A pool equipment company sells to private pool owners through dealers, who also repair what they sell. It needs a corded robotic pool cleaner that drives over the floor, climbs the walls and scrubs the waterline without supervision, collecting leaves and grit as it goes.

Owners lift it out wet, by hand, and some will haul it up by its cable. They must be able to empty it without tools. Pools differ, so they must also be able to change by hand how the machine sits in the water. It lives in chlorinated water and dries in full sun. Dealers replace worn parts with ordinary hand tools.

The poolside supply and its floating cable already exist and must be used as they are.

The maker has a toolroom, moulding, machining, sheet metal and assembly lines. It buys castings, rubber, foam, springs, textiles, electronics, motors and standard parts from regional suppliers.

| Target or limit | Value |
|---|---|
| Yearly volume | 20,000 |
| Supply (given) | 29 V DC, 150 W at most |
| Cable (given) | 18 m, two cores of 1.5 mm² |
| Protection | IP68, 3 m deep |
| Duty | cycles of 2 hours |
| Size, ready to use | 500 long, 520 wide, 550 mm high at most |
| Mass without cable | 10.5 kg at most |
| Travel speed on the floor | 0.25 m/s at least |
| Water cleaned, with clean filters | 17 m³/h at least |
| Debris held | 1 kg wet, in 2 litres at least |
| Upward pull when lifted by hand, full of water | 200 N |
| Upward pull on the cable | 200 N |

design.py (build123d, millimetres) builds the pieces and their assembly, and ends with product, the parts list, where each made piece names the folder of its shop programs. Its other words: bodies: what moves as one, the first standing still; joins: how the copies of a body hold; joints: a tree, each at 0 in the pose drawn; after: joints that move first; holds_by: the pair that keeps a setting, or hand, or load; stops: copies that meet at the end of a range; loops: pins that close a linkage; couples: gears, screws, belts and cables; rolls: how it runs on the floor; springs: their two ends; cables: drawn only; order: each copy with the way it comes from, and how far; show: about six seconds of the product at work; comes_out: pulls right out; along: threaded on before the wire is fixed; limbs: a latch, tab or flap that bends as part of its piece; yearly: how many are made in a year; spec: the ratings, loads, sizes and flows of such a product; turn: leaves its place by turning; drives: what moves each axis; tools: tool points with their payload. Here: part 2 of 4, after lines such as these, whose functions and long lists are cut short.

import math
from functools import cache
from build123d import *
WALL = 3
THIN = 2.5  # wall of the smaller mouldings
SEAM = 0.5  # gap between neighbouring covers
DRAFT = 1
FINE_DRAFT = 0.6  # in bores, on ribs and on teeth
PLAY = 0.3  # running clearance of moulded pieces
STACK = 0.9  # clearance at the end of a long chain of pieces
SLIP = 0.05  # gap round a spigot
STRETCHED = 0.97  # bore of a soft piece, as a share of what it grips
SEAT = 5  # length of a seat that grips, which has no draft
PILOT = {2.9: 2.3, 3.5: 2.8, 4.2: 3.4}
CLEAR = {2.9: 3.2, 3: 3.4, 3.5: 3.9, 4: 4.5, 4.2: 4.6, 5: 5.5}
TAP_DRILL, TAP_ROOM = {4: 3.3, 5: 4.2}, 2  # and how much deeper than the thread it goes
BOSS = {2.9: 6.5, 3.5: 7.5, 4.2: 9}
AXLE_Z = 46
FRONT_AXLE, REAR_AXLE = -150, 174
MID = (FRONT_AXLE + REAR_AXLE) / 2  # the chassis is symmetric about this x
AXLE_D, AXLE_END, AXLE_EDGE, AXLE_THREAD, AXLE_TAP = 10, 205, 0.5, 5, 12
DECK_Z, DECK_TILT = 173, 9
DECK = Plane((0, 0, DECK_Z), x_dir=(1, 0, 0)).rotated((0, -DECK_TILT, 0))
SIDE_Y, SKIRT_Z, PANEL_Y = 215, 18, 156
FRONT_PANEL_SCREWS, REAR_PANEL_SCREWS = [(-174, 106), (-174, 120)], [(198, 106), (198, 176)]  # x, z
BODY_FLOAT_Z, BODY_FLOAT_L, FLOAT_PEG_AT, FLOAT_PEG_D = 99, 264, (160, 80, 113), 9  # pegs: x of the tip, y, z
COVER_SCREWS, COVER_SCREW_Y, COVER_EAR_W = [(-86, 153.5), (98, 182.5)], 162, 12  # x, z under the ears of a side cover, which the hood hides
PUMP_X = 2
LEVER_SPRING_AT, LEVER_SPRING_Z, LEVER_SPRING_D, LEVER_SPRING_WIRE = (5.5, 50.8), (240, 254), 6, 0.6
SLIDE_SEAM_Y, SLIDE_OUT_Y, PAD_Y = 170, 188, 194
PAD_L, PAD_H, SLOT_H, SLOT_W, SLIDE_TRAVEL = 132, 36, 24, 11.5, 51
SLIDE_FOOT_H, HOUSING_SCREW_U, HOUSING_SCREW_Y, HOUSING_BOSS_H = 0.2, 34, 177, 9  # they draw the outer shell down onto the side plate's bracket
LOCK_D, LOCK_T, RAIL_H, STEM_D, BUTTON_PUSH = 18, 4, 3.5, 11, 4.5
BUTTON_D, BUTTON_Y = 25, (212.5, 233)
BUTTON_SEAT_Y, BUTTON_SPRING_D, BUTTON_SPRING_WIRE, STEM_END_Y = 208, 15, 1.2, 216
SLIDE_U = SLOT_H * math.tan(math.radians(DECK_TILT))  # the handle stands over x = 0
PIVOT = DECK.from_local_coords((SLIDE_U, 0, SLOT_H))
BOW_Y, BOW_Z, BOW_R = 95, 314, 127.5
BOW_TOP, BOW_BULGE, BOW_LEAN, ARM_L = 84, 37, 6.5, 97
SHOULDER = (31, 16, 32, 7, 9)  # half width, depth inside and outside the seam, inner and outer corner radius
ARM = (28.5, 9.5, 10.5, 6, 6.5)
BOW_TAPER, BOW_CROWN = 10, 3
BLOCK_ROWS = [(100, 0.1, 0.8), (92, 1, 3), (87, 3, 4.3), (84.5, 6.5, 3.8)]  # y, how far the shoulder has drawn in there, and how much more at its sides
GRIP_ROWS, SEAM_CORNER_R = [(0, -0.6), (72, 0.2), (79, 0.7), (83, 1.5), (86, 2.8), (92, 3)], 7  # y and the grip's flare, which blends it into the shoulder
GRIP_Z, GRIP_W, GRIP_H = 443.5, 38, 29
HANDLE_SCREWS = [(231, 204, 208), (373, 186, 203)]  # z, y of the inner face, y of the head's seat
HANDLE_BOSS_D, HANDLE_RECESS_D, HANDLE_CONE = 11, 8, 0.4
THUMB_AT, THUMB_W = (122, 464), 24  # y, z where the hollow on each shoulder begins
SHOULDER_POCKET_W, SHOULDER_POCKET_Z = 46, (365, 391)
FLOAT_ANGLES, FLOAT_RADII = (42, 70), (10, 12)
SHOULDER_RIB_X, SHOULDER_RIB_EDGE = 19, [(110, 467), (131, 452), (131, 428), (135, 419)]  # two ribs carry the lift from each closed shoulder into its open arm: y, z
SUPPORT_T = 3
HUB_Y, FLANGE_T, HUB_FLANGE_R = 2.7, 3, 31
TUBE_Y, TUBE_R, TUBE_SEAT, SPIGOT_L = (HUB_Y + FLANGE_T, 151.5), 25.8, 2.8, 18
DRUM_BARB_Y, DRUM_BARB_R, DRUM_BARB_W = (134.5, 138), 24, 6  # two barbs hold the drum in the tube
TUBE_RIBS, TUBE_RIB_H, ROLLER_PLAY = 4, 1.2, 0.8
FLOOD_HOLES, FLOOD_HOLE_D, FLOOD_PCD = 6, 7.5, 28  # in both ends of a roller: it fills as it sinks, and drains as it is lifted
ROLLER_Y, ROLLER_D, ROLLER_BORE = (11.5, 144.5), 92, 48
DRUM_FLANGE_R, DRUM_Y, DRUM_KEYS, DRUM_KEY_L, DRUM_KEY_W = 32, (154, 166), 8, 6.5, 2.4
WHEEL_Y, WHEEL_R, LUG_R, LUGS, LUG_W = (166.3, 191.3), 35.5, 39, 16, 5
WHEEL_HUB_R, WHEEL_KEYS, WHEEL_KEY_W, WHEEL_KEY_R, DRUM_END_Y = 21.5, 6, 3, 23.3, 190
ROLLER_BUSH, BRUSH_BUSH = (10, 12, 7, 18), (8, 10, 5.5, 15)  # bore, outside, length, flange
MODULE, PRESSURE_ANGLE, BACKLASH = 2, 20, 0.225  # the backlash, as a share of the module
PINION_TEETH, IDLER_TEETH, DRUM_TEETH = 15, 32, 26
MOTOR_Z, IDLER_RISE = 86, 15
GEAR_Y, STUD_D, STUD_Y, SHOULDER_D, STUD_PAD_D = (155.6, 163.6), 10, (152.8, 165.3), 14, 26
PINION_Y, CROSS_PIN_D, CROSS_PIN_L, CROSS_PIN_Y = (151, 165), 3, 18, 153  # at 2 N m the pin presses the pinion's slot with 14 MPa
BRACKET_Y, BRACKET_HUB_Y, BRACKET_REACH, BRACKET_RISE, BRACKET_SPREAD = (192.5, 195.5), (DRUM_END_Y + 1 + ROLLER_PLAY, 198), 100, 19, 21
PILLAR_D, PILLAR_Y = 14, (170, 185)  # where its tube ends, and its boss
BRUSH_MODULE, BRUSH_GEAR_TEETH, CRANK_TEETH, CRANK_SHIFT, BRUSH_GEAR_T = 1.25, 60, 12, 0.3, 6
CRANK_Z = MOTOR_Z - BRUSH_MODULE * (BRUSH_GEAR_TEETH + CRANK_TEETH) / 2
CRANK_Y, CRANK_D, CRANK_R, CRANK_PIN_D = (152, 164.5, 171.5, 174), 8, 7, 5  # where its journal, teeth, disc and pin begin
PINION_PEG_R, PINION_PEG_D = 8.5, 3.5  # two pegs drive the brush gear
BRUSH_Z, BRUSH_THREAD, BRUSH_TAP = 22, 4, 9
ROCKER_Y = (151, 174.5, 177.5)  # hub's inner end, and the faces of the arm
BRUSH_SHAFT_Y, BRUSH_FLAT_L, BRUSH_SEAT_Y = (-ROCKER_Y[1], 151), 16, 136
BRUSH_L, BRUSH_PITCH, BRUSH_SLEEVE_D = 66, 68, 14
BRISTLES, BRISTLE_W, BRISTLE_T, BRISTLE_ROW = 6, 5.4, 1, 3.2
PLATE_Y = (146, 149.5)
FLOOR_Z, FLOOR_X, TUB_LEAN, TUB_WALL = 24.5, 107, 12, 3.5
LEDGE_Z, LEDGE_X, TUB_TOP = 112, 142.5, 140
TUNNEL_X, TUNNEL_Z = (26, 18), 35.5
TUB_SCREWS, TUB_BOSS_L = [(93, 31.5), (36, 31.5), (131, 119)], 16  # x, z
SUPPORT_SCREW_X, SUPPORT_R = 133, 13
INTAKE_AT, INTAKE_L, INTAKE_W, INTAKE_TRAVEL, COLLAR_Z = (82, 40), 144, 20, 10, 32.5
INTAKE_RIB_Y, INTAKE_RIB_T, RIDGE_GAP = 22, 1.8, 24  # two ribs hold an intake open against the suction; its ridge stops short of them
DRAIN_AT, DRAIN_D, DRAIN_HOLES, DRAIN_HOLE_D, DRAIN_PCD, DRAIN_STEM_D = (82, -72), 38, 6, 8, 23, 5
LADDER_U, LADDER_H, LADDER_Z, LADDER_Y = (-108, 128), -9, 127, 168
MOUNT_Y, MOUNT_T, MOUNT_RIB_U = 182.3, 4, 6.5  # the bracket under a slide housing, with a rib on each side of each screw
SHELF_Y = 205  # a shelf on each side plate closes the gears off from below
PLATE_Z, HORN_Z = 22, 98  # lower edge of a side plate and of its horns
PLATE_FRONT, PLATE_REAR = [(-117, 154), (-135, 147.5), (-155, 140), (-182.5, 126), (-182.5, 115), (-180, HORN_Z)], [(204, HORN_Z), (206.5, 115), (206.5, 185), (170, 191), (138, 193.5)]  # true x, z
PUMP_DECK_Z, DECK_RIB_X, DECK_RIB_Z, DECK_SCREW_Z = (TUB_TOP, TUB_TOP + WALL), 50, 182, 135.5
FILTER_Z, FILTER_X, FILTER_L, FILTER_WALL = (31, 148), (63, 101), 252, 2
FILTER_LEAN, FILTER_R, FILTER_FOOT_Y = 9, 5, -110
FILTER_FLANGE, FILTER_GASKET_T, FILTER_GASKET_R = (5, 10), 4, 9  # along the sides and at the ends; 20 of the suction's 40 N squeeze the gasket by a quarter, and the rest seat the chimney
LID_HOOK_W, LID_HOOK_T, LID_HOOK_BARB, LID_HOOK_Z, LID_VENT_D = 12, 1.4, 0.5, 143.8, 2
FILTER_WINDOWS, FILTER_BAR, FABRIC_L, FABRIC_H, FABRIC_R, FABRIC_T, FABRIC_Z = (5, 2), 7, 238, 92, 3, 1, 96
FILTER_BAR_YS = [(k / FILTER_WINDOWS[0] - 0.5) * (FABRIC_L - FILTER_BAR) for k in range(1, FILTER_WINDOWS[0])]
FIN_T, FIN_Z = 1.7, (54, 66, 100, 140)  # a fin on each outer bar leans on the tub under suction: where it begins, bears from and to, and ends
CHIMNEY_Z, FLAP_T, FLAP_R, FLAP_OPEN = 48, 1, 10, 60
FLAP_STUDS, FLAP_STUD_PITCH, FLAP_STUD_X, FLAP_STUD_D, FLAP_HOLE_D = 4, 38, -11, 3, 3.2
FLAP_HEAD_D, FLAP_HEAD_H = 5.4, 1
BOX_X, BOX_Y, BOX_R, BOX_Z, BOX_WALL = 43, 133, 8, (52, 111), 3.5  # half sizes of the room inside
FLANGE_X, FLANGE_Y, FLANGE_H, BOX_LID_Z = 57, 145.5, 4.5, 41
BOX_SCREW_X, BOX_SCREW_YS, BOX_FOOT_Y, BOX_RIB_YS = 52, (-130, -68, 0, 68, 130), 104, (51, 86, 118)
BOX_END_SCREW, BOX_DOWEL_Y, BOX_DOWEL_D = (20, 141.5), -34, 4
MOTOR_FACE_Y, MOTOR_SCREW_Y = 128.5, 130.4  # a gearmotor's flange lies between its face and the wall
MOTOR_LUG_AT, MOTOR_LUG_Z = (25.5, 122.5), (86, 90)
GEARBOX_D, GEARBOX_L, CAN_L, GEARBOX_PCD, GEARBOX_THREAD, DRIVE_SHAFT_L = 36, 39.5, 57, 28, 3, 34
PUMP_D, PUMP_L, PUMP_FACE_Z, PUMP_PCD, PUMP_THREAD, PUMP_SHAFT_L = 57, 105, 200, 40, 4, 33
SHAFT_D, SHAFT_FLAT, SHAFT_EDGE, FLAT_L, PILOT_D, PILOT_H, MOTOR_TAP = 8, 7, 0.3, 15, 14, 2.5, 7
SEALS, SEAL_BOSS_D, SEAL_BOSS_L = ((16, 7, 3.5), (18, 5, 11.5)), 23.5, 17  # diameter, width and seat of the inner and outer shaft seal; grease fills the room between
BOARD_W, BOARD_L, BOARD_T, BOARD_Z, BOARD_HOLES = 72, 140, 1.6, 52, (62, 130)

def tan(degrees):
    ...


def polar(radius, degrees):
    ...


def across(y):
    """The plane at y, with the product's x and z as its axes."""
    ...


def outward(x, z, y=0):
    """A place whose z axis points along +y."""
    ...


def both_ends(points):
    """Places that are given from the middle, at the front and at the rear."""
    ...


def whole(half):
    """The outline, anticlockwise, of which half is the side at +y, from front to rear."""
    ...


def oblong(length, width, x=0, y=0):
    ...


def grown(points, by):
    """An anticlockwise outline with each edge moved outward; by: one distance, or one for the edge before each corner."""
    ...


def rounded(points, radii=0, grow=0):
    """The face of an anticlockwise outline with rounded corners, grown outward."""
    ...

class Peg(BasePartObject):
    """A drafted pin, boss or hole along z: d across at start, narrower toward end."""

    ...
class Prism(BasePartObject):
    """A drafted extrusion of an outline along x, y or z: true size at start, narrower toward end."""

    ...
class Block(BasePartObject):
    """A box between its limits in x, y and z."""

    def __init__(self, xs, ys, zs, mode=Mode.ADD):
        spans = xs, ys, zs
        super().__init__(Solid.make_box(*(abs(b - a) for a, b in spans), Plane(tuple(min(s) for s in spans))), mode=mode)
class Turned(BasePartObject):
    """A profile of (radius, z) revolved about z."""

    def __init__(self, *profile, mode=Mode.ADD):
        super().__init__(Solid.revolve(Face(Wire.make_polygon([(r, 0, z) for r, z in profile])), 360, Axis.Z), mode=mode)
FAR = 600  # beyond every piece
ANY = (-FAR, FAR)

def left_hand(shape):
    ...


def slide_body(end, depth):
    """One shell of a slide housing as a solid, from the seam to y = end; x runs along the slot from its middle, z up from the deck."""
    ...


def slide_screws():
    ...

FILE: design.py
def make_inner_slide_shell():
    with BuildPart() as shell:
        add(slide_body(PLATE_Y[1], 0))
        add(slide_body(PLATE_Y[1], WALL), mode=Mode.SUBTRACT)
        Block(ANY, ANY, (-FAR, SLIDE_FOOT_H), mode=Mode.SUBTRACT)
        Block(ANY, (SLIDE_SEAM_Y - PLAY, FAR), ANY, mode=Mode.SUBTRACT)
        with Locations(*slide_screws()):
            Peg(BOSS[4.2], SLIDE_SEAM_Y, PLATE_Y[1] + 1, -DRAFT)
            Peg(CLEAR[4.2], PLATE_Y[1], SLIDE_SEAM_Y, -FINE_DRAFT, Mode.SUBTRACT)
    return shell.part


BOW_AXIS = Axis((0, BOW_Y, BOW_Z), (1, 0, 0))


def bow_plane(angle):
    """A section of the right half of the handle: the origin lies on the seam, y points outward and z toward the grip."""
    out = polar(1, angle)
    return Plane((0, BOW_Y + BOW_R * out.X, BOW_Z + BOW_R * out.Y), x_dir=(1, 0, 0), z_dir=(0, -out.Y, out.X))


def bow_section(size, depth=0):
    half, inner, outer, inner_r, outer_r = size
    right = [(half - inner * tan(BOW_TAPER), -inner + half * tan(BOW_CROWN)), (half, 0), (half - outer * tan(BOW_TAPER), outer - half * tan(BOW_CROWN))]
    return rounded([(0, -inner), *right, (0, outer), *[(-x, y) for x, y in right[::-1]]], [80, inner_r, 0, outer_r, 80, outer_r, 0, inner_r], -depth)


def round_end(plane, section):
    half = section & Face.make_rect(FAR, FAR, Plane((FAR / 2, 0, 0)))
    return Solid.revolve((plane * half).face(), 180, Axis(plane.origin, plane.y_dir))


@cache
def arm(depth):
    knee = bow_plane(-BOW_LEAN)
    with BuildPart() as solid:
        revolve(knee * bow_section(ARM, depth), BOW_AXIS, BOW_LEAN + BOW_BULGE + 5)
        extrude(knee * bow_section(ARM, depth), ARM_L, dir=-knee.z_dir)
        add(round_end(knee.offset(-ARM_L), bow_section(ARM, depth)))
    return solid.part


@cache
def bow(depth):
    """Shoulder and arm on the right side as one solid, depth under their surface."""
    bulge = bow_plane(BOW_BULGE)
    with BuildPart() as solid:
        revolve(bulge * bow_section(SHOULDER, depth), BOW_AXIS, BOW_TOP - BOW_BULGE)
        add([round_end(bulge, bow_section(SHOULDER, depth)), arm(depth)])
    return solid.part


def outside_seam(gap=0, top=BOW_TOP):
    """All that lies outside the handle's seam, on the right side."""
    def at(angle, radius):
        return Vector(BOW_Y, BOW_Z) + polar(radius, angle)
    knee, crest = at(-BOW_LEAN, BOW_R + gap), at(top, BOW_R + gap + 60)
    foot = knee + polar(200, -90 - BOW_LEAN)
    with BuildPart() as zone:
        with BuildSketch(Plane.YZ) as outline:
            with BuildLine():
                ThreePointArc(at(top, BOW_R + gap), at(BOW_BULGE, BOW_R + gap), knee)
                Polyline(knee, foot, (FAR, foot.Y), (FAR, crest.Y), crest, at(top, BOW_R + gap))
            make_face()
            fillet(outline.vertices().sort_by(Axis.X)[0], SEAM_CORNER_R - gap)
        extrude(amount=FAR / 2, both=True)
    return zone.part


@cache
def bow_block(depth):
    """The closed end of the right shoulder and half of the grip."""
    top, draw = bow_plane(BOW_TOP), depth / 8  # the hollow narrows, so that its slide draws
    with BuildPart() as solid:
        sections = [top * bow_section(SHOULDER, depth)]
        for y, inset, slim in BLOCK_ROWS:
            sections.append(across(y + depth * inset / BLOCK_ROWS[-1][1]) * (Pos(0, top.origin.Z) * bow_section((SHOULDER[0] - slim, *SHOULDER[1:]), depth + inset + draw)))
        loft(sections, ruled=depth > 0)
        face = BLOCK_ROWS[-1][0]
        Prism([(-40, face - 1), (40, face - 1), (40, face + 40 * tan(1.5)), (0, face), (-40, face + 40 * tan(1.5))], 0, 0, FAR, draft=0, mode=Mode.SUBTRACT)
        crown = GRIP_W / 2 * tan(BOW_CROWN)
        grip = whole([(-GRIP_W / 2, GRIP_H / 2 - crown / 2), (0, GRIP_H / 2 + crown / 2), (GRIP_W / 2, GRIP_H / 2 - crown / 2)])
        loft([across(y) * (Pos(0, GRIP_Z) * rounded(grip, [13.5, 0, 13.5] * 2, flare - depth - draw * max(flare, 0) * 4 / 3)) for y, flare in GRIP_ROWS], ruled=True)
    return solid.part


def handle_screws():
    return [outward(0, z) for z, _, _ in HANDLE_SCREWS]


def shoulder_ribs():
    """They run on from the sides of the grip, and stop short of the float."""
    face, first, last = BLOCK_ROWS[-1][0], SHOULDER_RIB_EDGE[0][0], SHOULDER_RIB_EDGE[-1][0]
    with BuildPart() as ribs:
        for way in (-1, 1):
            Prism(oblong(THIN, BOW_R, way * SHOULDER_RIB_X, GRIP_Z), 0, face, last, draft=FINE_DRAFT, axis="y")
        add(bow(WALL / 2) + bow_block(WALL / 2), mode=Mode.INTERSECT)
        Prism([*SHOULDER_RIB_EDGE, (last, FAR), (first, FAR)], [0, 10, 10, 0, 0, 0], *ANY, draft=0, axis="x", mode=Mode.SUBTRACT)
    return ribs.part


@cache
def half_frame():
    """The right half of the handle frame, before the recesses for its screw heads are drilled."""
    with BuildPart() as bosses:
        for z, face, seat in HANDLE_SCREWS:
            with Locations(outward(0, z)):
                Peg(HANDLE_BOSS_D, seat + THIN, face - 10, -DRAFT)
        add(bow(WALL / 2), mode=Mode.INTERSECT)
    low, top = SHOULDER_POCKET_Z
    with BuildPart() as filling:  # lets the slide draw out of the shoulder's round end
        Block(ANY, ANY, (low - 12, top))
        add(bow(WALL / 2), mode=Mode.INTERSECT)
        add([arm(WALL), outside_seam()], mode=Mode.SUBTRACT)
        Prism(oblong(SHOULDER_POCKET_W, 60, 0, low + 30), [20, 20, 0, 0], SIDE_Y, PANEL_Y, axis="y", mode=Mode.SUBTRACT)
    with BuildPart() as half:
        add(bow(0))
        add(outside_seam(), mode=Mode.SUBTRACT)
        add(bow_block(0))
        add([bow(WALL), bow_block(WALL)], mode=Mode.SUBTRACT)
        add([filling.part, bosses.part, shoulder_ribs()])
        with Locations(outward(PIVOT.X, PIVOT.Z)):  # the pivot's hub bears on the slide housing
            Turned((0, PAD_Y), (SLOT_W / 2 + 1, PAD_Y), (12, PAD_Y + 0.4), (12.7, PAD_Y + 6), (12.4, BUTTON_SEAT_Y), (0, BUTTON_SEAT_Y))
            Peg(SLOT_W, PAD_Y - 1, BUTTON_SEAT_Y + 1, -FINE_DRAFT, Mode.SUBTRACT)
            Turned((8.2, PAD_Y + WALL), (9.8, PAD_Y + WALL), (10.2, BUTTON_SEAT_Y), (7.9, BUTTON_SEAT_Y), mode=Mode.SUBTRACT)
        with Locations(*handle_screws()):
            Peg(CLEAR[3.5], 170, 230, 0, Mode.SUBTRACT)
    return half.part


def moulded_frame():
    with BuildPart() as frame:
        add([half_frame(), left_hand(half_frame())])
    return frame.part


def make_handle_frame():
    with BuildPart() as recesses:  # their floors are a drill's cone
        for z, face, seat in HANDLE_SCREWS:
            with Locations(outward(0, z)):
                Turned((0, face - 12), (HANDLE_RECESS_D / 2, face - 12), (HANDLE_RECESS_D / 2, seat - HANDLE_CONE), (0, seat - HANDLE_CONE + HANDLE_RECESS_D / 2 * tan(31)))
    with BuildPart() as frame:
        add(moulded_frame())
        add([recesses.part, left_hand(recesses.part)], mode=Mode.SUBTRACT)
    return frame.part


def thumb(depth):
    """The hollow on top of a shoulder."""
    y, z = THUMB_AT
    with BuildPart() as hollow:
        Prism(oblong(THUMB_W, 90, 0, y + 45), [THUMB_W / 2 - 1, THUMB_W / 2 - 1, 0, 0], z - depth, z + 20, depth, -12)
    return hollow.part.rotate(Axis((0, y, z), (1, 0, 0)), -6)


def make_arm_cover():
    with BuildPart() as bosses:
        for z, _, seat in HANDLE_SCREWS:
            with Locations(outward(0, z)):
                Peg(BOSS[3.5], seat + THIN, 240, -DRAFT)
                Peg(PILOT[3.5], seat, 241, FINE_DRAFT, Mode.SUBTRACT)
        add(bow(WALL / 2), mode=Mode.INTERSECT)
    with BuildPart() as cover:
        add(bow(0) - thumb(0))
        add(outside_seam(PLAY, BOW_TOP - 0.2), mode=Mode.INTERSECT)
        add(bow(WALL) - thumb(WALL), mode=Mode.SUBTRACT)
        add(bosses.part)
        with Locations(outward(PIVOT.X, PIVOT.Z)):
            Peg(BUTTON_D + 2 * SEAM, BUTTON_Y[0], 240, 0, Mode.SUBTRACT)
    return cover.part


def make_float():
    first, last = FLOAT_ANGLES
    with BuildPart() as foam:
        revolve(bow_plane(first) * bow_section((*SHOULDER[:3], *FLOAT_RADII), WALL - 0.2), BOW_AXIS, last - first)
        add(thumb(WALL + SEAM), mode=Mode.SUBTRACT)
    return foam.part


def make_button():
    """z runs outward along the pivot."""
    low, top = BUTTON_Y
    with BuildPart() as cap:
        Peg(BUTTON_D, low, top)
        fillet(cap.edges().sort_by(Axis.Z)[-1], 4.5)
        Peg(BUTTON_D - 4.4, low, top - THIN, mode=Mode.SUBTRACT)
        fillet(cap.edges().filter_by(GeomType.CIRCLE).filter_by(lambda e: abs(e.arc_center.Z - top + THIN) < 0.01), 2)
        Peg(BOSS[4.2], STEM_END_Y, top - 1, -DRAFT)
        Peg(PILOT[4.2], STEM_END_Y, top - 2, FINE_DRAFT, Mode.SUBTRACT)
    return cap.part


def make_lock_stem():
    """The handle's pivot."""
    seat = PAD_Y - WALL
    with BuildPart() as stem:
        Peg(LOCK_D, seat - LOCK_T, seat, 0)
        chamfer(stem.edges().sort_by(Axis.Z)[-1], 0.5)
        Peg(STEM_D + 0.2, seat, STEM_END_Y, FINE_DRAFT)
        Peg(CLEAR[4.2] - 0.3, STEM_END_Y, seat - LOCK_T, -FINE_DRAFT, Mode.SUBTRACT)
    return stem.part


def coil(d, wire, length):
    with BuildPart() as spring:
        with BuildSketch():
            Circle(d / 2)
            Circle(d / 2 - wire, mode=Mode.SUBTRACT)
        extrude(amount=length)
    return spring.part


def make_button_spring():
    return coil(BUTTON_SPRING_D, BUTTON_SPRING_WIRE, BUTTON_Y[1] - THIN - BUTTON_SEAT_Y)


def make_lever_spring():
    return coil(LEVER_SPRING_D, LEVER_SPRING_WIRE, LEVER_SPRING_Z[1] - LEVER_SPRING_Z[0])


# ---------------------------------------------------------------- rollers, wheels and gears; z runs outward along their axles


def gear_outline(teeth, slim=0, module=MODULE, shift=0):
    """Involute teeth, the first on +x; slim is taken off all round."""
    pitch, pressure = module * teeth / 2, math.radians(PRESSURE_ANGLE)
    base, root, tip = pitch * math.cos(pressure), pitch + (shift - 1.25) * module - slim, pitch + (shift + 1) * module - slim
    foot, width = max(base, root), module * (math.pi / 2 + 2 * shift * math.tan(pressure) - BACKLASH / 2)

    def half(radius):
        roll = math.acos(min(base / radius, 1))
        return math.degrees(width / 2 / pitch - slim / base + math.tan(pressure) - pressure - math.tan(roll) + roll)

    with BuildSketch() as outline:
        with BuildLine():
            for k in range(teeth):
                middle, step = 360 * k / teeth, 360 / teeth
                for way in (-1, 1):
                    if root < base:
                        Line(*[polar(r, middle + way * half(base)) for r in (root, base)])
                    ThreePointArc(*[polar(r, middle + way * half(r)) for r in (foot, pitch, tip)])
                ThreePointArc(*[polar(tip, middle + way * half(tip)) for way in (-1, 0, 1)])
                ThreePointArc(*[polar(root, middle + a) for a in (half(foot), step / 2, step - half(foot))])
        make_face()
    return outline.face()


def drafted_teeth(teeth, start, end):
    return Solid.make_loft([(Pos(0, 0, z) * gear_outline(teeth, (z - start) * tan(FINE_DRAFT))).outer_wire() for z in (start, end)], ruled=True)


def shaft_bore(start, end, flat=None):
    """The bore for a shaft; flat: where its flat on +x begins. Without one, it is a slip fit."""
    with BuildPart() as bore:
        r, seat = SHAFT_D / 2 + (0 if flat else PLAY / 4), end - SEAT + SEAM
        mouth = r + 0.1 + (seat - start) * tan(DRAFT)
        Turned((0, start), (mouth + 0.4, start), (mouth, start + 0.4), (r + 0.1, seat - 0.3), (r, seat), (r, end), (0, end))
        if flat:
            face = SHAFT_FLAT - r
            Prism([(face + 0.1 + (seat - flat) * tan(DRAFT), flat), (SHAFT_D, flat), (SHAFT_D, end), (face, end), (face, seat), (face + 0.1, seat - 0.3)], 0, -SHAFT_D, SHAFT_D,
                  draft=0, axis="y", mode=Mode.SUBTRACT)
    return bore.part


def flood_holes(start, end):
    with PolarLocations(FLOOD_PCD / 2, FLOOD_HOLES, 180 / FLOOD_HOLES):
        Peg(FLOOD_HOLE_D, start, end, 0, Mode.SUBTRACT)


def bush_seat(face, way, length):
    """A seat for a roller's flanged bush, sunk from a face."""
    r = ROLLER_BUSH[1] / 2
    return Turned(*[(a, face + way * b) for a, b in ((0, 0), (r + 0.5, 0), (r, 1), (r, 1 + length), (0, 1 + length))], mode=Mode.PRIVATE)


TUBE_RADII = (TUBE_R - (TUBE_Y[1] - TUBE_Y[0]) * tan(FINE_DRAFT), TUBE_R)
TUBE_BORES = (TUBE_RADII[0] - 2.7, TUBE_R - 2)


def make_toothed_drum():
    low, (first, last), (toe, catch), seat = TUBE_Y[1], DRUM_Y, DRUM_BARB_Y, TUBE_BORES[1] - SLIP
    with BuildPart() as barb:
        Turned((seat - 1.6, toe), (seat - 1, toe), (DRUM_BARB_R, catch - 0.6), (DRUM_BARB_R, catch), (seat - 1.6, catch))
        Block((0, FAR), (-DRUM_BARB_W / 2, DRUM_BARB_W / 2), ANY, mode=Mode.INTERSECT)
    with BuildPart() as drum:
        Turned((0, low - SPIGOT_L), (seat - 0.8, low - SPIGOT_L), (seat - 0.3, low - TUBE_SEAT - 2), (seat, low - TUBE_SEAT), (seat, low), (DRUM_FLANGE_R, low), (DRUM_FLANGE_R, first), (0, first))
        add(drafted_teeth(DRUM_TEETH, first, last))
        Peg(2 * WHEEL_HUB_R, last, DRUM_END_Y, FINE_DRAFT)
        with PolarLocations(TUBE_R, DRUM_KEYS, 180 / DRUM_KEYS):  # drive the tube
            Prism(oblong(7.4, DRUM_KEY_W), 0, low, low - DRUM_KEY_L)
        with PolarLocations(WHEEL_KEY_R - 1.5, WHEEL_KEYS):  # drive the wheel
            Prism(oblong(3, WHEEL_KEY_W), 0, last, DRUM_END_Y - WALL - 1, draft=FINE_DRAFT)
        Peg(2 * seat - 5.4, low - SPIGOT_L, last - WALL, FINE_DRAFT, Mode.SUBTRACT)
        Peg(2 * WHEEL_HUB_R - 5, last - WALL, DRUM_END_Y - WALL, FINE_DRAFT, Mode.SUBTRACT)
        with PolarLocations(0, 2):
            add(barb.part)
        Peg(ROLLER_BUSH[1] + 5, DRUM_END_Y - 1, DRUM_END_Y - 1 - SEAT)
        add(bush_seat(DRUM_END_Y, -1, SEAT), mode=Mode.SUBTRACT)
        flood_holes(DRUM_END_Y - WALL, DRUM_END_Y)
    return drum.part


def tube_notch():
    return Prism(oblong(6, DRUM_KEY_W + 0.2, TUBE_R - 1), 0, TUBE_Y[1], TUBE_Y[1] - DRUM_KEY_L - SEAM, mode=Mode.PRIVATE)


def tube_window():
    return Block((TUBE_BORES[1] - 1, FAR), (-DRUM_BARB_W / 2 - SEAM, DRUM_BARB_W / 2 + SEAM), (DRUM_BARB_Y[0] - SEAM, DRUM_BARB_Y[1] + PLAY), mode=Mode.PRIVATE)


def make_roller_tube():
    (low, top), (small, large) = TUBE_Y, TUBE_BORES
    with BuildPart() as tube:
        Turned((small, low), (TUBE_RADII[0], low), (TUBE_R, top), (large, top), (large, top - TUBE_SEAT), (large - 0.2, top - TUBE_SEAT - 3),
               (small + 0.2, low + TUBE_SEAT + 3), (small, low + TUBE_SEAT))
        rib = loft([Pos(0, 0, y) * Pos(r + TUBE_RIB_H / 2 - 0.4) * rounded(oblong(TUBE_RIB_H + 0.8, width)) for y, r, width in zip(TUBE_Y, TUBE_RADII, (1.2, 4))], ruled=True, mode=Mode.PRIVATE)
        with PolarLocations(0, TUBE_RIBS, 180 / TUBE_RIBS):  # drive the sleeve
            add(rib)
        notch = tube_notch()
        with PolarLocations(0, DRUM_KEYS, 180 / DRUM_KEYS):
            add(notch, mode=Mode.SUBTRACT)
        window = tube_window()
        with PolarLocations(0, 2):
            add(window, mode=Mode.SUBTRACT)
    return tube.part


def make_roller_hub():
    low, seat = TUBE_Y[0], TUBE_BORES[0] - SLIP  # solvent-bonded into the tube
    with BuildPart() as hub:
        Turned((0, HUB_Y), (HUB_FLANGE_R, HUB_Y), (HUB_FLANGE_R, low), (seat, low), (seat, low + TUBE_SEAT), (seat - 0.6, low + 10), (seat - 2.4, low + 10),
               (seat - 2.6, low), (0, low))
        Peg(ROLLER_BUSH[1] + 5, low, HUB_Y + 1 + TUBE_SEAT)
        add(bush_seat(HUB_Y, 1, TUBE_SEAT), mode=Mode.SUBTRACT)
        flood_holes(HUB_Y, low)
    return hub.part


def make_roller_sleeve():
    """PVA foam, pulled onto the tube when wet."""
    with BuildPart() as sleeve:
        Peg(ROLLER_D, *ROLLER_Y, 0)
        Peg(ROLLER_BORE, *ROLLER_Y, 0, Mode.SUBTRACT)
    return sleeve.part


def make_wheel():
    low, top = WHEEL_Y
    web, rim = top - WALL - 1, top - WALL
    with BuildPart() as wheel:
        Peg(2 * WHEEL_R, rim, low, FINE_DRAFT)
        Peg(2 * WHEEL_R + 3, rim, top, 10)
        with PolarLocations((WHEEL_R + LUG_R) / 2 - 0.5, LUGS):
            Prism(oblong(LUG_R - WHEEL_R + 1, LUG_W), [0, 1, 1, 0], rim, low, draft=FINE_DRAFT)
            Prism(oblong(LUG_R - WHEEL_R + 1, LUG_W), [0, 1, 1, 0], rim, top, draft=10)
        Peg(2 * WHEEL_R - 7, low, web, mode=Mode.SUBTRACT)
        Peg(2 * WHEEL_KEY_R + 4, web + 1, low)
        Peg(2 * WHEEL_HUB_R * STRETCHED, low, top, FINE_DRAFT, Mode.SUBTRACT)
        with PolarLocations(WHEEL_KEY_R - 1.5, WHEEL_KEYS):
            Prism(oblong(3, WHEEL_KEY_W), 0, low, web, draft=FINE_DRAFT, mode=Mode.SUBTRACT)
    return wheel.part


def tapped_hole(thread, depth, face, way):
    r, drill = thread / 2, TAP_DRILL[thread] / 2
    profile = (0, 0), (r, 0), (r, depth), (drill, depth), (drill, depth + TAP_ROOM), (0, depth + TAP_ROOM + drill * tan(31))
    Turned(*[(a, face + way * b) for a, b in profile], mode=Mode.SUBTRACT)


def make_axle():
    with BuildPart() as axle:
        Peg(AXLE_D, -AXLE_END, AXLE_END, 0)
        chamfer(axle.edges().filter_by(GeomType.CIRCLE), AXLE_EDGE)
        for way in (-1, 1):
            tapped_hole(AXLE_THREAD, AXLE_TAP, way * AXLE_END, -way)
    return axle.part


def make_centre_support():
    """Carries the middle of an axle between the two rollers; x from the middle of the chassis."""
    axle, back = REAR_AXLE - MID, tub_wall_x(LEDGE_Z)
    with BuildPart() as support:
        with BuildSketch(across(0)):
            with Locations((axle, AXLE_Z)):
                Circle(SUPPORT_R)
            Polygon((tub_wall_x(AXLE_Z), AXLE_Z), (axle - 2, AXLE_Z - SUPPORT_R + 0.5), (axle + SUPPORT_R - 1.5, AXLE_Z + 5), (LEDGE_X + 1, BODY_FLOAT_Z - 2),
                    (LEDGE_X - 1, LEDGE_Z), (back, LEDGE_Z), align=None)
        extrude(amount=SUPPORT_T / 2, both=True)
        with Locations((SUPPORT_SCREW_X, 0)):
            Turned((0, LEDGE_Z), (BOSS[4.2] / 2, LEDGE_Z), (BOSS[4.2] / 2, LEDGE_Z - 13), (1, LEDGE_Z - 17), (0, LEDGE_Z - 17))
            Peg(PILOT[4.2], LEDGE_Z, LEDGE_Z - 14.5, 0, Mode.SUBTRACT)
        with Locations(outward(axle, AXLE_Z)):
            Peg(AXLE_D + 0.2, -SUPPORT_T, SUPPORT_T, 0, Mode.SUBTRACT)
    return support.part


BRACKET_FEET = [polar(BRACKET_REACH, way * BRACKET_SPREAD) for way in (-1, 1)]


def make_axle_bracket():
    """Carries one end of an axle; x runs from the axle toward its two pillars."""
    (low, top), (first, last), seat = BRACKET_Y, BRACKET_HUB_Y, PILLAR_Y[1]
    with BuildPart() as bracket:
        Prism([(0, 0), *BRACKET_FEET], 1, top, low, 9)
        Prism([(0, 0), *BRACKET_FEET], 11, top, low, -7, -DRAFT, mode=Mode.SUBTRACT)
        for end in (first, last):
            Peg(AXLE_D + 6, top, end)
        bore = AXLE_D / 2 + SLIP
        Turned((0, first), (bore + 1, first), (bore + SLIP, first + 1.5), (bore, last), (0, last), mode=Mode.SUBTRACT)
        with Locations(*BRACKET_FEET):
            Peg(PILLAR_D, low, seat - 4)
            Peg(BOSS[4.2], seat + THIN, top, -DRAFT, Mode.SUBTRACT)
            Peg(BOSS[4.2] - 0.5 + 2 * SLIP, seat, seat - 4, -3, Mode.SUBTRACT)
            Peg(CLEAR[4.2], seat, seat + THIN, 0, Mode.SUBTRACT)
    return bracket.part


def make_pinion():
    """The shaft's cross pin lies in the slot along y."""
    low, top = PINION_Y
    shaft_end, slot = MOTOR_FACE_Y + DRIVE_SHAFT_L, CROSS_PIN_D + 2 * SLIP
    with BuildPart() as pockets:
        Turned((6.3, low), (10, low), (9.8, shaft_end), (6.5, shaft_end))
        Prism(oblong(slot + 4.4, 30), 0, low, shaft_end, draft=-DRAFT, mode=Mode.SUBTRACT)
        for way in (-1, 1):
            Prism(oblong(slot - 0.4, 3, 0, way * 7.9), 0.5, low, shaft_end, draft=FINE_DRAFT)
    with BuildPart() as pinion:
        add(drafted_teeth(PINION_TEETH, low, top))
        add([pockets.part, shaft_bore(low, shaft_end)], mode=Mode.SUBTRACT)
        Prism(oblong(slot, CROSS_PIN_L + 1), 0, CROSS_PIN_Y + CROSS_PIN_D / 2 + PLAY, low, draft=-FINE_DRAFT, mode=Mode.SUBTRACT)
        Peg(CLEAR[4], low, top, 0, Mode.SUBTRACT)
        with PolarLocations(PINION_PEG_R, 2):
            Peg(PINION_PEG_D, top, top + THIN - PLAY, 2)
    return pinion.part

def make_idler():
    (low, top), rim = GEAR_Y, MODULE * (IDLER_TEETH / 2 - 1.25) - WALL
    middle, (first, last) = (low + top) / 2, (STUD_Y[0] + PLAY / 2, STUD_Y[1] - PLAY / 2)
    with BuildPart() as idler:
        extrude(Pos(0, 0, low) * gear_outline(IDLER_TEETH), top - low, dir=(0, 0, 1))
        for face, end, way in ((low, first, -1), (top, last, 1)):
            Peg(2 * rim, face, middle + way * THIN / 2, 3, Mode.SUBTRACT)
            Peg(SHOULDER_D + 1.6, middle, end)
        Peg(STUD_D + PLAY, first, last, FINE_DRAFT, Mode.SUBTRACT)
        Peg(STUD_D + PLAY + 1, first, first + 0.6, 45, Mode.SUBTRACT)
    return idler.part


def gear_train(way):
    """x, z and the angle of the first tooth of the pinion, the two idlers and the drum, toward the front (way -1) or the rear."""
    first, second, third = (MODULE * (a + IDLER_TEETH) / 2 for a in (PINION_TEETH, IDLER_TEETH, DRUM_TEETH))
    pinion, drum = Vector(0, MOTOR_Z), Vector(REAR_AXLE - MID, AXLE_Z)
    outer = drum + polar(third, 180 - IDLER_RISE)
    span = outer - pinion
    inner = pinion + polar(first, math.degrees(math.atan2(span.Y, span.X) + math.acos((first**2 + span.length**2 - second**2) / (2 * first * span.length))))
    centres, teeth = [(MID + way * p.X, p.Y) for p in (pinion, inner, outer, drum)], (PINION_TEETH, IDLER_TEETH, IDLER_TEETH, DRUM_TEETH)
    train = [(*centres[0], 90)]
    for (x, z), driver, driven in zip(centres[1:], teeth, teeth[1:]):
        toward = math.degrees(math.atan2(z - train[-1][1], x - train[-1][0]))
        train.append((x, z, (toward + 180 + 180 / driven - (train[-1][2] - toward) * driver / driven) % (360 / driven)))
    return train


IDLERS = [gear for way in (-1, 1) for gear in gear_train(way)[1:3]]
DRUMS = [gear_train(way)[3] for way in (-1, 1)]
PILLARS = both_ends([tuple(Vector(REAR_AXLE - MID, AXLE_Z) + polar(BRACKET_REACH, 180 - BRACKET_RISE + way * BRACKET_SPREAD))[:2] for way in (-1, 1)])


# ---------------------------------------------------------------- the brush


def make_brush_shaft():
    """z runs to the left. The rocker sits on one flat, and the brushes on another."""
    end, start = (-y for y in BRUSH_SHAFT_Y)
    with BuildPart() as shaft:
        Peg(SHAFT_D, start, end, 0)
        chamfer(shaft.edges().filter_by(GeomType.CIRCLE), SHAFT_EDGE)
        for flat in ((end - BRUSH_FLAT_L, end), (-BRUSH_SEAT_Y, BRUSH_SEAT_Y)):
            Block((SHAFT_FLAT - SHAFT_D / 2, SHAFT_D), ANY, flat, mode=Mode.SUBTRACT)
        tapped_hole(BRUSH_THREAD, BRUSH_TAP, start, 1)
        tapped_hole(BRUSH_THREAD, BRUSH_TAP, end, -1)
    return shaft.part


def make_brush():
    """One of four soft lengths; the origin lies on the shaft."""
    pitch = (BRUSH_L - BRISTLE_W - 1) / (BRISTLES - 0.5)
    with BuildPart() as brush:
        with Locations(outward(0, 0) * Rot(0, 0, -90)):
            Peg(BRUSH_SLEEVE_D, -BRUSH_L / 2, BRUSH_L / 2, 0)
        with Locations(*[(way * BRISTLE_ROW, way * pitch / 4) for way in (-1, 1)]):
            with GridLocations(0, pitch, 1, BRISTLES):
                Prism(oblong(BRISTLE_T, BRISTLE_W), 0, -5, -BRUSH_Z, draft=FINE_DRAFT)
        with Locations(outward(0, 0)):
            Peg(SHAFT_D * STRETCHED, -BRUSH_L, BRUSH_L, 0, Mode.SUBTRACT)
        Block((-SHAFT_D / 2, SHAFT_D / 2), (-BRUSH_L / 2, BRUSH_L / 2), (SHAFT_FLAT - SHAFT_D / 2, SHAFT_D / 2 + 0.5))  # lies on the shaft's flat
    return brush.part


def make_brush_gear():
    """Sits on the pegs of the left pinion, under its screw."""
    low = PINION_Y[1]
    with BuildPart() as gear:
        extrude(Pos(0, 0, low) * gear_outline(BRUSH_GEAR_TEETH, module=BRUSH_MODULE, shift=-CRANK_SHIFT), BRUSH_GEAR_T, dir=(0, 0, 1))
        Peg(BRUSH_MODULE * BRUSH_GEAR_TEETH - 10, low + BRUSH_GEAR_T, low + THIN, 3, Mode.SUBTRACT)
        Peg(CLEAR[4], low, low + THIN, 0, Mode.SUBTRACT)
        with PolarLocations(PINION_PEG_R, 2):
            Peg(PINION_PEG_D + PLAY / 2, low, low + THIN, 0, Mode.SUBTRACT)
    return gear.part


def make_crank():
    """Its journal runs in a boss of the left side plate, and the rocker keeps it there."""
    journal, teeth, disc, pin = CRANK_Y
    with BuildPart() as crank:
        Peg(CRANK_D, teeth, journal, FINE_DRAFT)
        chamfer(crank.edges().sort_by(Axis.Z)[0], SEAM)
        extrude(Pos(0, 0, teeth) * Rot(0, 0, 180 / CRANK_TEETH) * gear_outline(CRANK_TEETH, module=BRUSH_MODULE, shift=CRANK_SHIFT), disc - teeth, dir=(0, 0, 1))
        Peg(2 * CRANK_R + CRANK_PIN_D + 1, disc, pin)
        with Locations((CRANK_R, 0)):
            Peg(CRANK_PIN_D, pin, ROCKER_Y[2] + SEAM, FINE_DRAFT)
        Peg(CRANK_D - 2, pin, teeth + 1, mode=Mode.SUBTRACT)
        Peg(CRANK_D - 4, teeth + 1, journal + 2, mode=Mode.SUBTRACT)
    return crank.part


def make_rocker():
    """z runs outward along the brush shaft, x toward the crank pin."""
    hub, low, top = ROCKER_Y
    reach = CRANK_Z - BRUSH_Z
    with BuildPart() as rocker:
        with BuildSketch(Plane.XY.offset(low)):
            with Locations(((reach + CRANK_R) / 2, 0)):
                SlotCenterToCenter(reach + CRANK_R, SHAFT_D + 6)
            with Locations((reach, 0)):
                SlotCenterToCenter(2 * CRANK_R + 1, CRANK_PIN_D + PLAY / 2, mode=Mode.SUBTRACT)
        extrude(amount=top - low)
        Peg(SHAFT_D + 6, low, hub)
        add(shaft_bore(hub, low, low - BRUSH_FLAT_L + SEAM), mode=Mode.SUBTRACT)
        Peg(CLEAR[BRUSH_THREAD], hub, top, 0, Mode.SUBTRACT)
    return rocker.part


# ---------------------------------------------------------------- the chassis; x from its middle, but for the side plates

ENDS = [Rot(0, 0, 180), Location()]  # front and rear are alike
BOX_FEET = [(x, y) for x in (-BOX_SCREW_X, BOX_SCREW_X) for y in (-BOX_FOOT_Y, BOX_FOOT_Y)]


def tub_wall_x(z):
    return FLOOR_X + (z - FLOOR_Z) * tan(TUB_LEAN)


def tub_rim_x(z):
    return LEDGE_X + (z - LEDGE_Z) * tan(1.5)


def tub_section(depth, rise=0):
    """The room inside the tub's outer face, or depth further in, seen from the side."""
    half = [(TUNNEL_X[1], TUNNEL_Z), (TUNNEL_X[0], FLOOR_Z), (FLOOR_X, FLOOR_Z), (tub_wall_x(LEDGE_Z), LEDGE_Z), (LEDGE_X, LEDGE_Z), (tub_rim_x(TUB_TOP + rise), TUB_TOP + rise)]
    radii = [3, 5, 6, 0, 5, 0]
    return rounded(half + [(-x, z) for x, z in half[::-1]], radii + radii[::-1], -depth)


def intake_outline(grow, start, end, draft=FINE_DRAFT, mode=Mode.ADD):
    return Prism(oblong(INTAKE_W, INTAKE_L), INTAKE_W / 2 - 2, start, end, grow, draft, mode=mode)


def make_tub():
    with BuildPart() as tub:
        with BuildSketch(across(0)):
            add(tub_section(0))
            add(tub_section(TUB_WALL, 2 * TUB_WALL), mode=Mode.SUBTRACT)
        extrude(amount=PLATE_Y[0], both=True)
        for x, z in [(way * x, z) for way in (-1, 1) for x, z in TUB_SCREWS]:  # bosses for the side plates
            foot, half = (FLOOR_Z if z < LEDGE_Z else LEDGE_Z) + WALL / 2, BOSS[4.2] / 2 - 0.5
            for side in (-1, 1):
                Prism([(x - half - 0.2, foot), (x + half + 0.2, foot), (x + half, z + half), (x - half, z + half)], [0, 0, half - 0.2, half - 0.2],
                      side * PLATE_Y[0], side * (PLATE_Y[0] - TUB_BOSS_L), draft=0, axis="y")
                with Locations(outward(x, z)):
                    Peg(PILOT[4.2], side * PLATE_Y[0], side * (PLATE_Y[0] - TUB_BOSS_L + 1.5), 0, Mode.SUBTRACT)
        with Locations(*BOX_FEET):
            Peg(BOSS[4.2] - 0.5, BOX_Z[0] - FLANGE_H, FLOOR_Z + 1, -DRAFT)
            Peg(PILOT[4.2], BOX_Z[0], FLOOR_Z + THIN, FINE_DRAFT, Mode.SUBTRACT)
        with Locations(*ENDS):
            with Locations(INTAKE_AT):
                intake_outline(PLAY + 2, FLOOR_Z + 1, COLLAR_Z)
                intake_outline(PLAY, FLOOR_Z, COLLAR_Z, mode=Mode.SUBTRACT)
            with Locations(DRAIN_AT):
                Peg(DRAIN_STEM_D, FLOOR_Z, FLOOR_Z + TUB_WALL, 0, Mode.SUBTRACT)
                with PolarLocations(DRAIN_PCD / 2, DRAIN_HOLES):
                    Peg(DRAIN_HOLE_D, FLOOR_Z, FLOOR_Z + TUB_WALL, 0, Mode.SUBTRACT)
            with Locations((SUPPORT_SCREW_X, 0)):
                Peg(CLEAR[4.2], LEDGE_Z, LEDGE_Z + TUB_WALL, 0, Mode.SUBTRACT)
            with Locations(*[(tub_wall_x(LEDGE_Z) - 1, side * (SUPPORT_T / 2 + 1.1)) for side in (-1, 1)]):  # a groove for the centre support
                Prism(oblong(4, 2), 0, LEDGE_Z + 1, LEDGE_Z - 6)
    return tub.part


def on_slide(u, h):
    """The x and z of a place that is given from the middle of a slide housing's foot."""
    point = DECK.from_local_coords((SLIDE_U + u, 0, h))
    return point.X, point.Z


def plate_outline():
    foot, neck = FLOOR_X + 6, tub_wall_x(HORN_Z) + 6
    ear = [(MID - 16, PLATE_Z), (MID - 7, BRUSH_Z - 10), (MID + 7, BRUSH_Z - 10), (MID + 16, PLATE_Z)]
    return [(MID - neck, HORN_Z), (MID - foot, PLATE_Z), *ear, (MID + foot, PLATE_Z), (MID + neck, HORN_Z), *PLATE_REAR, *PLATE_FRONT]


MOUNT_U = HOUSING_SCREW_U + MOUNT_RIB_U + THIN / 2


def plate_pins():
    """The upright holes of a side plate: pilots for the side cover's screws, and the holes for the slide housing's."""
    pilots = [Pos(x, COVER_SCREW_Y) * Peg(PILOT[3.5] + 0.1, z + 1, z - 12, FINE_DRAFT, Mode.PRIVATE) for x, z in COVER_SCREWS]
    places = [on_slide(way * HOUSING_SCREW_U, -MOUNT_T / 2) for way in (-1, 1)]
    return pilots + [Pos(x, HOUSING_SCREW_Y) * Peg(CLEAR[4.2] + 0.6, z + MOUNT_T, z - MOUNT_T, FINE_DRAFT, Mode.PRIVATE) for x, z in places]


def handle_mount():
    """The bracket on which a slide housing stands. Its ribs lead the handle's pull down to the pump deck, which ties the two side plates together."""
    inner, outer = PLATE_Y
    with BuildPart() as mount:
        loft([across(y) * rounded(oblong(2 * (MOUNT_U - draw), MOUNT_T - draw, 0, SLIDE_FOOT_H - (MOUNT_T - draw) / 2))
              for y, draw in ((y, (y - HOUSING_SCREW_Y) * tan(FINE_DRAFT)) for y in (outer, MOUNT_Y))], ruled=True)
        Prism(oblong(MOUNT_U, 2, 0, outer + WALL + 1.2), 0, SLIDE_FOOT_H, WALL, draft=DECK_TILT + 1)  # a fence inside the inner shell
        for u in [way * HOUSING_SCREW_U + side * MOUNT_RIB_U for way in (-1, 1) for side in (-1, 1)]:
            Prism(oblong(THIN, 60, u, -32), 0, outer, MOUNT_Y - SEAM, draft=FINE_DRAFT, axis="y")
        Prism([(MOUNT_Y, -12), (LADDER_Y - 2, -46), (LADDER_Y - 2, -70), (MOUNT_Y, -70)], 0, -FAR, FAR, draft=0, axis="x", mode=Mode.SUBTRACT)
    return DECK.location * Pos(SLIDE_U, 0) * mount.part - Block(ANY, ANY, (0, LADDER_Z), mode=Mode.PRIVATE)


@cache
def side_plate():
    inner, outer = PLATE_Y
    with BuildPart() as ladder:
        first, last = (DECK.from_local_coords((u, 0, LADDER_H)) for u in LADDER_U)
        outline = [(first.X, LADDER_Z), (last.X, LADDER_Z), (last.X, last.Z), (first.X, first.Z)]
        Prism(outline, 0, outer, LADDER_Y, THIN / 2, FINE_DRAFT, "y")
        Prism(outline, 0, outer, LADDER_Y, -THIN / 2, -FINE_DRAFT, "y", Mode.SUBTRACT)
        reach = HOUSING_SCREW_U + MOUNT_RIB_U
        Prism([on_slide(u, h) for u, h in ((-reach, 2 * LADDER_H), (reach, 2 * LADDER_H), (reach, 0), (-reach, 0))], 0, outer, FAR, draft=0, axis="y", mode=Mode.SUBTRACT)
        for x, z in COVER_SCREWS:  # bosses for the side cover's ears
            Prism(oblong(BOSS[3.5], 14, x, z - 7), 1, outer, LADDER_Y - 1, (COVER_SCREW_Y - outer) * tan(FINE_DRAFT), FINE_DRAFT, "y")
        add(handle_mount())
        add(plate_pins(), mode=Mode.SUBTRACT)
    with BuildPart() as plate:
        Prism(plate_outline(), 2, inner, outer, draft=0, axis="y")
        with BuildSketch(across(outer)):  # ribs between the studs and the pillars
            for k, way in enumerate((-1, 1)):
                near, far = [Vector(x, z) for x, z, _ in gear_train(way)[1:3]]
                for a, b in [(near, far), *[(stud, Vector(pillar)) for stud in (near, far) for pillar in PILLARS[2 * k:2 * k + 2]]]:
                    with Locations((a + b) / 2):
                        Rectangle((b - a).length, 2, rotation=math.degrees(math.atan2((b - a).Y, (b - a).X)))
        extrude(amount=-WALL)
        add(ladder.part)
        for x, z in COVER_SCREWS:
            Prism(oblong(3.6, 9, x, z - 7), 1, inner, COVER_SCREW_Y - 4, axis="y", mode=Mode.SUBTRACT)
        with BuildPart(mode=Mode.PRIVATE) as shelves:
            for (x,) in both_ends([(FLOOR_X / 2 + 10,)]):
                Prism(oblong(FLOOR_X - 14, WALL, x, PLATE_Z + WALL / 2 + SEAM), 1.2, outer, SHELF_Y, draft=FINE_DRAFT, axis="y")
            for way in (-1, 1):  # notches for the driver that reaches the slide housing's screws
                x, z = on_slide(way * HOUSING_SCREW_U, 0)
                Prism(oblong(11, 20, x + (z - PLATE_Z - 2) * tan(DECK_TILT), PLATE_Z), 0, HOUSING_SCREW_Y - 5.5, SHELF_Y, draft=-DRAFT, axis="y", mode=Mode.SUBTRACT)
        add(shelves.part)
        with Locations(*[outward(x, z) for x, z, _ in IDLERS]):
            Peg(STUD_PAD_D, outer, outer + 2, 30)
            Peg(SHOULDER_D, outer, STUD_Y[0])
            Peg(STUD_D, *STUD_Y, FINE_DRAFT)
            Peg(PILOT[4.2], STUD_Y[1], outer + 1, FINE_DRAFT, Mode.SUBTRACT)
            Peg(STUD_D - 2, inner, outer - 0.5, 5, Mode.SUBTRACT)
        with Locations(*[outward(x, z) for x, z in PILLARS]):
            tube, boss = PILLAR_Y
            Peg(PILLAR_D, tube, outer, -DRAFT)
            Peg(BOSS[4.2] - 0.5, boss, tube, -DRAFT)
            Peg(PILLAR_D - 4.5, tube - WALL, inner, -DRAFT, Mode.SUBTRACT)
            Peg(PILOT[4.2], boss, tube - SEAM, FINE_DRAFT, Mode.SUBTRACT)
        holes = [(CLEAR[4.2], both_ends([*TUB_SCREWS, (DECK_RIB_X, DECK_SCREW_Z)])), (CLEAR[3.5], FRONT_PANEL_SCREWS + REAR_PANEL_SCREWS),
                 (SEAL_BOSS_D + PLAY, [(MID, MOTOR_Z)]), (BRUSH_BUSH[1], [(MID, BRUSH_Z)])]
        for d, places in holes:
            with Locations(*[outward(x, z) for x, z in places]):
                Peg(d, inner, outer, 0, Mode.SUBTRACT)
    return plate.part


def make_right_side_plate():
    with BuildPart() as plate:
        add(side_plate())
    return plate.part


def make_left_side_plate():
    mouth = CRANK_Y[1] - PLAY / 2
    with BuildPart() as plate:
        add(left_hand(side_plate()))
        with Locations(sideways(MID, CRANK_Z, 0, -1)):  # the crank's bearing
            Peg(CRANK_D + 5, mouth, PLATE_Y[1], -DRAFT)
            Peg(CRANK_D + PLAY / 1.5, mouth, PLATE_Y[1], FINE_DRAFT, Mode.SUBTRACT)
    return plate.part


def make_intake():
    """Drawn at its highest. The ridge holds it at either end of its travel, and the bead ends it."""
    top, ribs = COLLAR_Z + INTAKE_TRAVEL, (-INTAKE_RIB_Y, INTAKE_RIB_Y)
    with BuildPart() as intake:
        ridge = COLLAR_Z + (INTAKE_TRAVEL - COLLAR_Z + FLOOR_Z) / 2
        for end in (ridge - 1.3, ridge + 1.3):
            intake_outline(0.7, ridge, end, 35)
        for y in ribs:
            Prism(oblong(2 * INTAKE_W, RIDGE_GAP, 0, y), 0, FLOOR_Z, top, draft=-FINE_DRAFT, mode=Mode.SUBTRACT)
        intake_outline(4, FLOOR_Z, FLOOR_Z - THIN, DRAFT)
        intake_outline(0, FLOOR_Z, top)
        intake_outline(0.8, top, top + 2, 25)
        intake_outline(-2, FLOOR_Z - THIN, top + 2, mode=Mode.SUBTRACT)
        for y in ribs:
            Prism(oblong(INTAKE_W - 2, INTAKE_RIB_T, 0, y), 0, top + 2, FLOOR_Z - THIN, draft=FINE_DRAFT)
    return intake.part


def make_drain_valve():
    """An umbrella under the floor: suction shuts it, and the water inside opens it when the robot is lifted."""
    stem, rim, top = DRAIN_STEM_D / 2, DRAIN_D / 2, FLOOR_Z + TUB_WALL
    with BuildPart() as valve:
        Turned((0, FLOOR_Z - 2.2), (stem + 2, FLOOR_Z - 2.2), (rim, FLOOR_Z - 1), (rim, FLOOR_Z), (stem, FLOOR_Z), (stem, top), (stem + 0.8, top), (stem - 1, top + 2.5), (0, top + 2.5))
    return valve.part


# ---------------------------------------------------------------- the filters; the rear one, x from the middle


def basket_outline(z, depth):
    rise = z - FILTER_Z[0]
    inner, outer = FILTER_X[0] - rise * tan(DRAFT) + depth / math.cos(math.radians(DRAFT)), FILTER_X[1] + rise * tan(FILTER_LEAN) - depth / math.cos(math.radians(FILTER_LEAN))
    return oblong(outer - inner, FILTER_L + 2 * (rise * tan(DRAFT) - depth), (inner + outer) / 2)


def basket_body(depth, low, top):
    return Solid.make_loft([(Pos(0, 0, z) * rounded(basket_outline(z, depth), FILTER_R - depth)).outer_wire() for z in (low, top)], ruled=True)


def flap_studs():
    return [(INTAKE_AT[0] + FLAP_STUD_X, INTAKE_AT[1] + (k - (FLAP_STUDS - 1) / 2) * FLAP_STUD_PITCH) for k in range(FLAP_STUDS)]


CHIMNEY_GROW = 2 * PLAY + 2 + FILTER_WALL  # round the tub's collar
FLAP_OUTLINE = oblong(INTAKE_W + 10, INTAKE_L + 4, INTAKE_AT[0] - 1, INTAKE_AT[1])


def basket_fins():
    """They keep the outer fabric off the tub, and pass the pump deck's window."""
    foot, low, high, head = FIN_Z
    start, end = [(basket_outline(z, FILTER_WALL / 2)[1][0], z) for z in (foot, head)]
    edge = [(tub_wall_x(z) - TUB_WALL / math.cos(math.radians(TUB_LEAN)) - STACK, z) for z in (low, high)]
    with BuildPart() as fins:
        for y in FILTER_BAR_YS:
            Prism(oblong(FIN_T, FABRIC_H, y, FABRIC_Z), 0, FILTER_X[1], tub_wall_x(high), draft=FINE_DRAFT, axis="x")
        Prism([start, *edge, end], 0, *ANY, draft=0, axis="y", mode=Mode.INTERSECT)
    return fins.part


@cache
def open_basket():
    """The basket without the studs for its flap."""
    (low, top), (along, up), floor = FILTER_Z, FILTER_WINDOWS, FLOOR_Z + TUB_WALL
    width, height = (FABRIC_L - FILTER_BAR) / along, (FABRIC_H - FILTER_BAR) / up
    with BuildPart() as basket:
        add(basket_body(0, low, top))
        rim = basket_outline(top, 0)
        Prism(grown(rim, [*FILTER_FLANGE] * 2), FILTER_R, top, top - FILTER_WALL, draft=0)
        add(basket_body(FILTER_WALL, low + FILTER_WALL, top), mode=Mode.SUBTRACT)
        with BuildSketch(Plane.YZ):
            with Locations((0, FABRIC_Z)):
                with GridLocations(width, height, along, up):
                    RectangleRounded(width - FILTER_BAR, height - FILTER_BAR, 3)
        extrude(amount=FAR, mode=Mode.SUBTRACT)
        add(basket_fins())
        with Locations(INTAKE_AT):
            intake_outline(CHIMNEY_GROW, floor, CHIMNEY_Z)
            intake_outline(CHIMNEY_GROW - FILTER_WALL, floor, CHIMNEY_Z - FILTER_WALL, mode=Mode.SUBTRACT)
            Prism(oblong(INTAKE_W - 3, INTAKE_L - 6, 2), 6, CHIMNEY_Z - 3, CHIMNEY_Z, draft=0, mode=Mode.SUBTRACT)
        Prism(oblong(INTAKE_W + 8, 1.5, INTAKE_AT[0], FILTER_FOOT_Y), 0, low, floor)
    return basket.part


def moulded_basket():
    with BuildPart() as basket:
        add(open_basket())
        with Locations(*flap_studs()):
            Peg(FLAP_STUD_D, CHIMNEY_Z, CHIMNEY_Z + FLAP_T + FLAP_HEAD_H * (FLAP_HEAD_D / FLAP_STUD_D) ** 2, 0)
    return basket.part


def make_filter_basket():
    """Its studs are staked hot over the flap."""
    with BuildPart() as basket:
        add(open_basket())
        with Locations(*flap_studs()):
            Peg(FLAP_STUD_D, CHIMNEY_Z, CHIMNEY_Z + FLAP_T, 0)
            Peg(FLAP_HEAD_D, CHIMNEY_Z + FLAP_T, CHIMNEY_Z + FLAP_T + FLAP_HEAD_H, 0)
    return basket.part


LID_HOOK_Y = basket_outline(FILTER_Z[1], 0)[2][1] + FILTER_FLANGE[1] + PLAY
FILTER_MIDDLE = sum(x for x, _ in basket_outline(FILTER_Z[1], 0)) / 4


def lid_windows(grow=0):
    """Through these the mould forms the barbs of a filter lid."""
    return [Block((FILTER_MIDDLE - LID_HOOK_W / 2 - SEAM, FILTER_MIDDLE + LID_HOOK_W / 2 + SEAM), (side * (LID_HOOK_Y - WALL), side * (LID_HOOK_Y + grow)),
                  (FILTER_Z[1] - FILTER_WALL - 0.1, FILTER_Z[1] + FILTER_WALL + 1), mode=Mode.PRIVATE) for side in (-1, 1)]


def make_filter_lid():
    """Clips onto its basket. It lies outside the pump deck, so that the water presses it shut."""
    top, catch = FILTER_Z[1], FILTER_Z[1] - FILTER_WALL - 0.1
    rim, back = basket_outline(top, 0), LID_HOOK_Y + LID_HOOK_T
    with BuildPart() as hook:
        Prism(oblong(LID_HOOK_W + 10, 16, FILTER_MIDDLE, back - 8), 1, top, top + FILTER_WALL)
        tip = LID_HOOK_Y - PLAY - LID_HOOK_BARB
        Prism([(LID_HOOK_Y + 0.2, LID_HOOK_Z), (back - 0.1, LID_HOOK_Z), (back, top), (LID_HOOK_Y, top), (LID_HOOK_Y, catch), (tip, catch), (tip, catch - 0.4)], 0,
              FILTER_MIDDLE - LID_HOOK_W / 2, FILTER_MIDDLE + LID_HOOK_W / 2, draft=0, axis="x")
    with BuildPart() as lid:
        Prism(rim, FILTER_R, top, top + FILTER_WALL)
        Prism(rim, FILTER_R, top, top - 4, -FILTER_WALL - PLAY, FILTER_LEAN + 1)
        Prism(rim, FILTER_R, top - 4, top, -2 * FILTER_WALL - PLAY - 0.3, 2, mode=Mode.SUBTRACT)
        add([hook.part, left_hand(hook.part)])
        add(lid_windows(), mode=Mode.SUBTRACT)
        for way in (-1, 1):  # grips
            Prism(oblong(1.6, FABRIC_L, FILTER_MIDDLE + way * 14), 0.5, top + FILTER_WALL, top + 12)
        with Locations((FILTER_MIDDLE, 0)):  # lets the air out as the robot sinks
            Peg(LID_VENT_D, top, top + FILTER_WALL, 0, Mode.SUBTRACT)
    return lid.part


FILTER_GASKET = [[(p.X, p.Y) for p in grown(basket_outline(FILTER_Z[1] - FILTER_WALL, 0), by)] for by in (FILTER_FLANGE[0], PLAY)]  # outside and inside


def make_filter_gasket():
    """Soft self-adhesive EPDM sponge, 7 kPa at a quarter, stuck round a window of the pump deck."""
    low, top = PUMP_DECK_Z[1], PUMP_DECK_Z[1] + FILTER_GASKET_T
    with BuildPart() as gasket:
        Prism(FILTER_GASKET[0], FILTER_GASKET_R, low, top, draft=0)
        Prism(FILTER_GASKET[1], FILTER_R, low, top, draft=0, mode=Mode.SUBTRACT)
    return gasket.part


def make_filter_fabric():
    with BuildPart() as fabric:
        Prism(oblong(FABRIC_H, FABRIC_L), FABRIC_R, 0, FABRIC_T, draft=0)
    return fabric.part


def fabric_places():
    """On the inside of the basket's two long walls."""
    (inner, _), (outer, _), *_ = basket_outline(FABRIC_Z, FILTER_WALL)
    return [Location((inner, 0, FABRIC_Z), (0, 90 - DRAFT, 0)), Location((outer, 0, FABRIC_Z), (0, FILTER_LEAN - 90, 0))]


def make_non_return_flap():
    with BuildPart() as flap:
        Prism(FLAP_OUTLINE, FLAP_R, CHIMNEY_Z, CHIMNEY_Z + FLAP_T, draft=0)
        with Locations(*flap_studs()):
            Peg(FLAP_HOLE_D, CHIMNEY_Z, CHIMNEY_Z + FLAP_T, 0, Mode.SUBTRACT)
    return flap.part


# ---------------------------------------------------------------- the motor unit; x from the middle

PUMP_AT = (PUMP_X - MID, 0)
LID_SCREWS = [(x, y) for x in (-BOX_SCREW_X, BOX_SCREW_X) for y in BOX_SCREW_YS] + oblong(2 * BOX_END_SCREW[0], 2 * BOX_END_SCREW[1])
BOX_DOWELS = [(x, BOX_DOWEL_Y) for x in (-BOX_SCREW_X, BOX_SCREW_X)]
FLANGE_SCREWS, RETAINER_Z = oblong(2 * MOTOR_LUG_AT[0], 2 * MOTOR_LUG_AT[1]), PUMP_FACE_Z - PUMP_L
BOARD_SCREWS = oblong(*BOARD_HOLES)
GEARBOX_HOLES, PUMP_HOLES = ([polar(pcd / 2, 45 + 90 * k) for k in range(4)] for pcd in (GEARBOX_PCD, PUMP_PCD))


def sideways(x, z, turn=0, side=1):
    """A place on a cross axis whose z points outward on that side, and whose x is turned up from the product's."""
    return Location((x, 0, z), (-90 * side, 0, 0)) * Rot(0, 0, -side * turn)
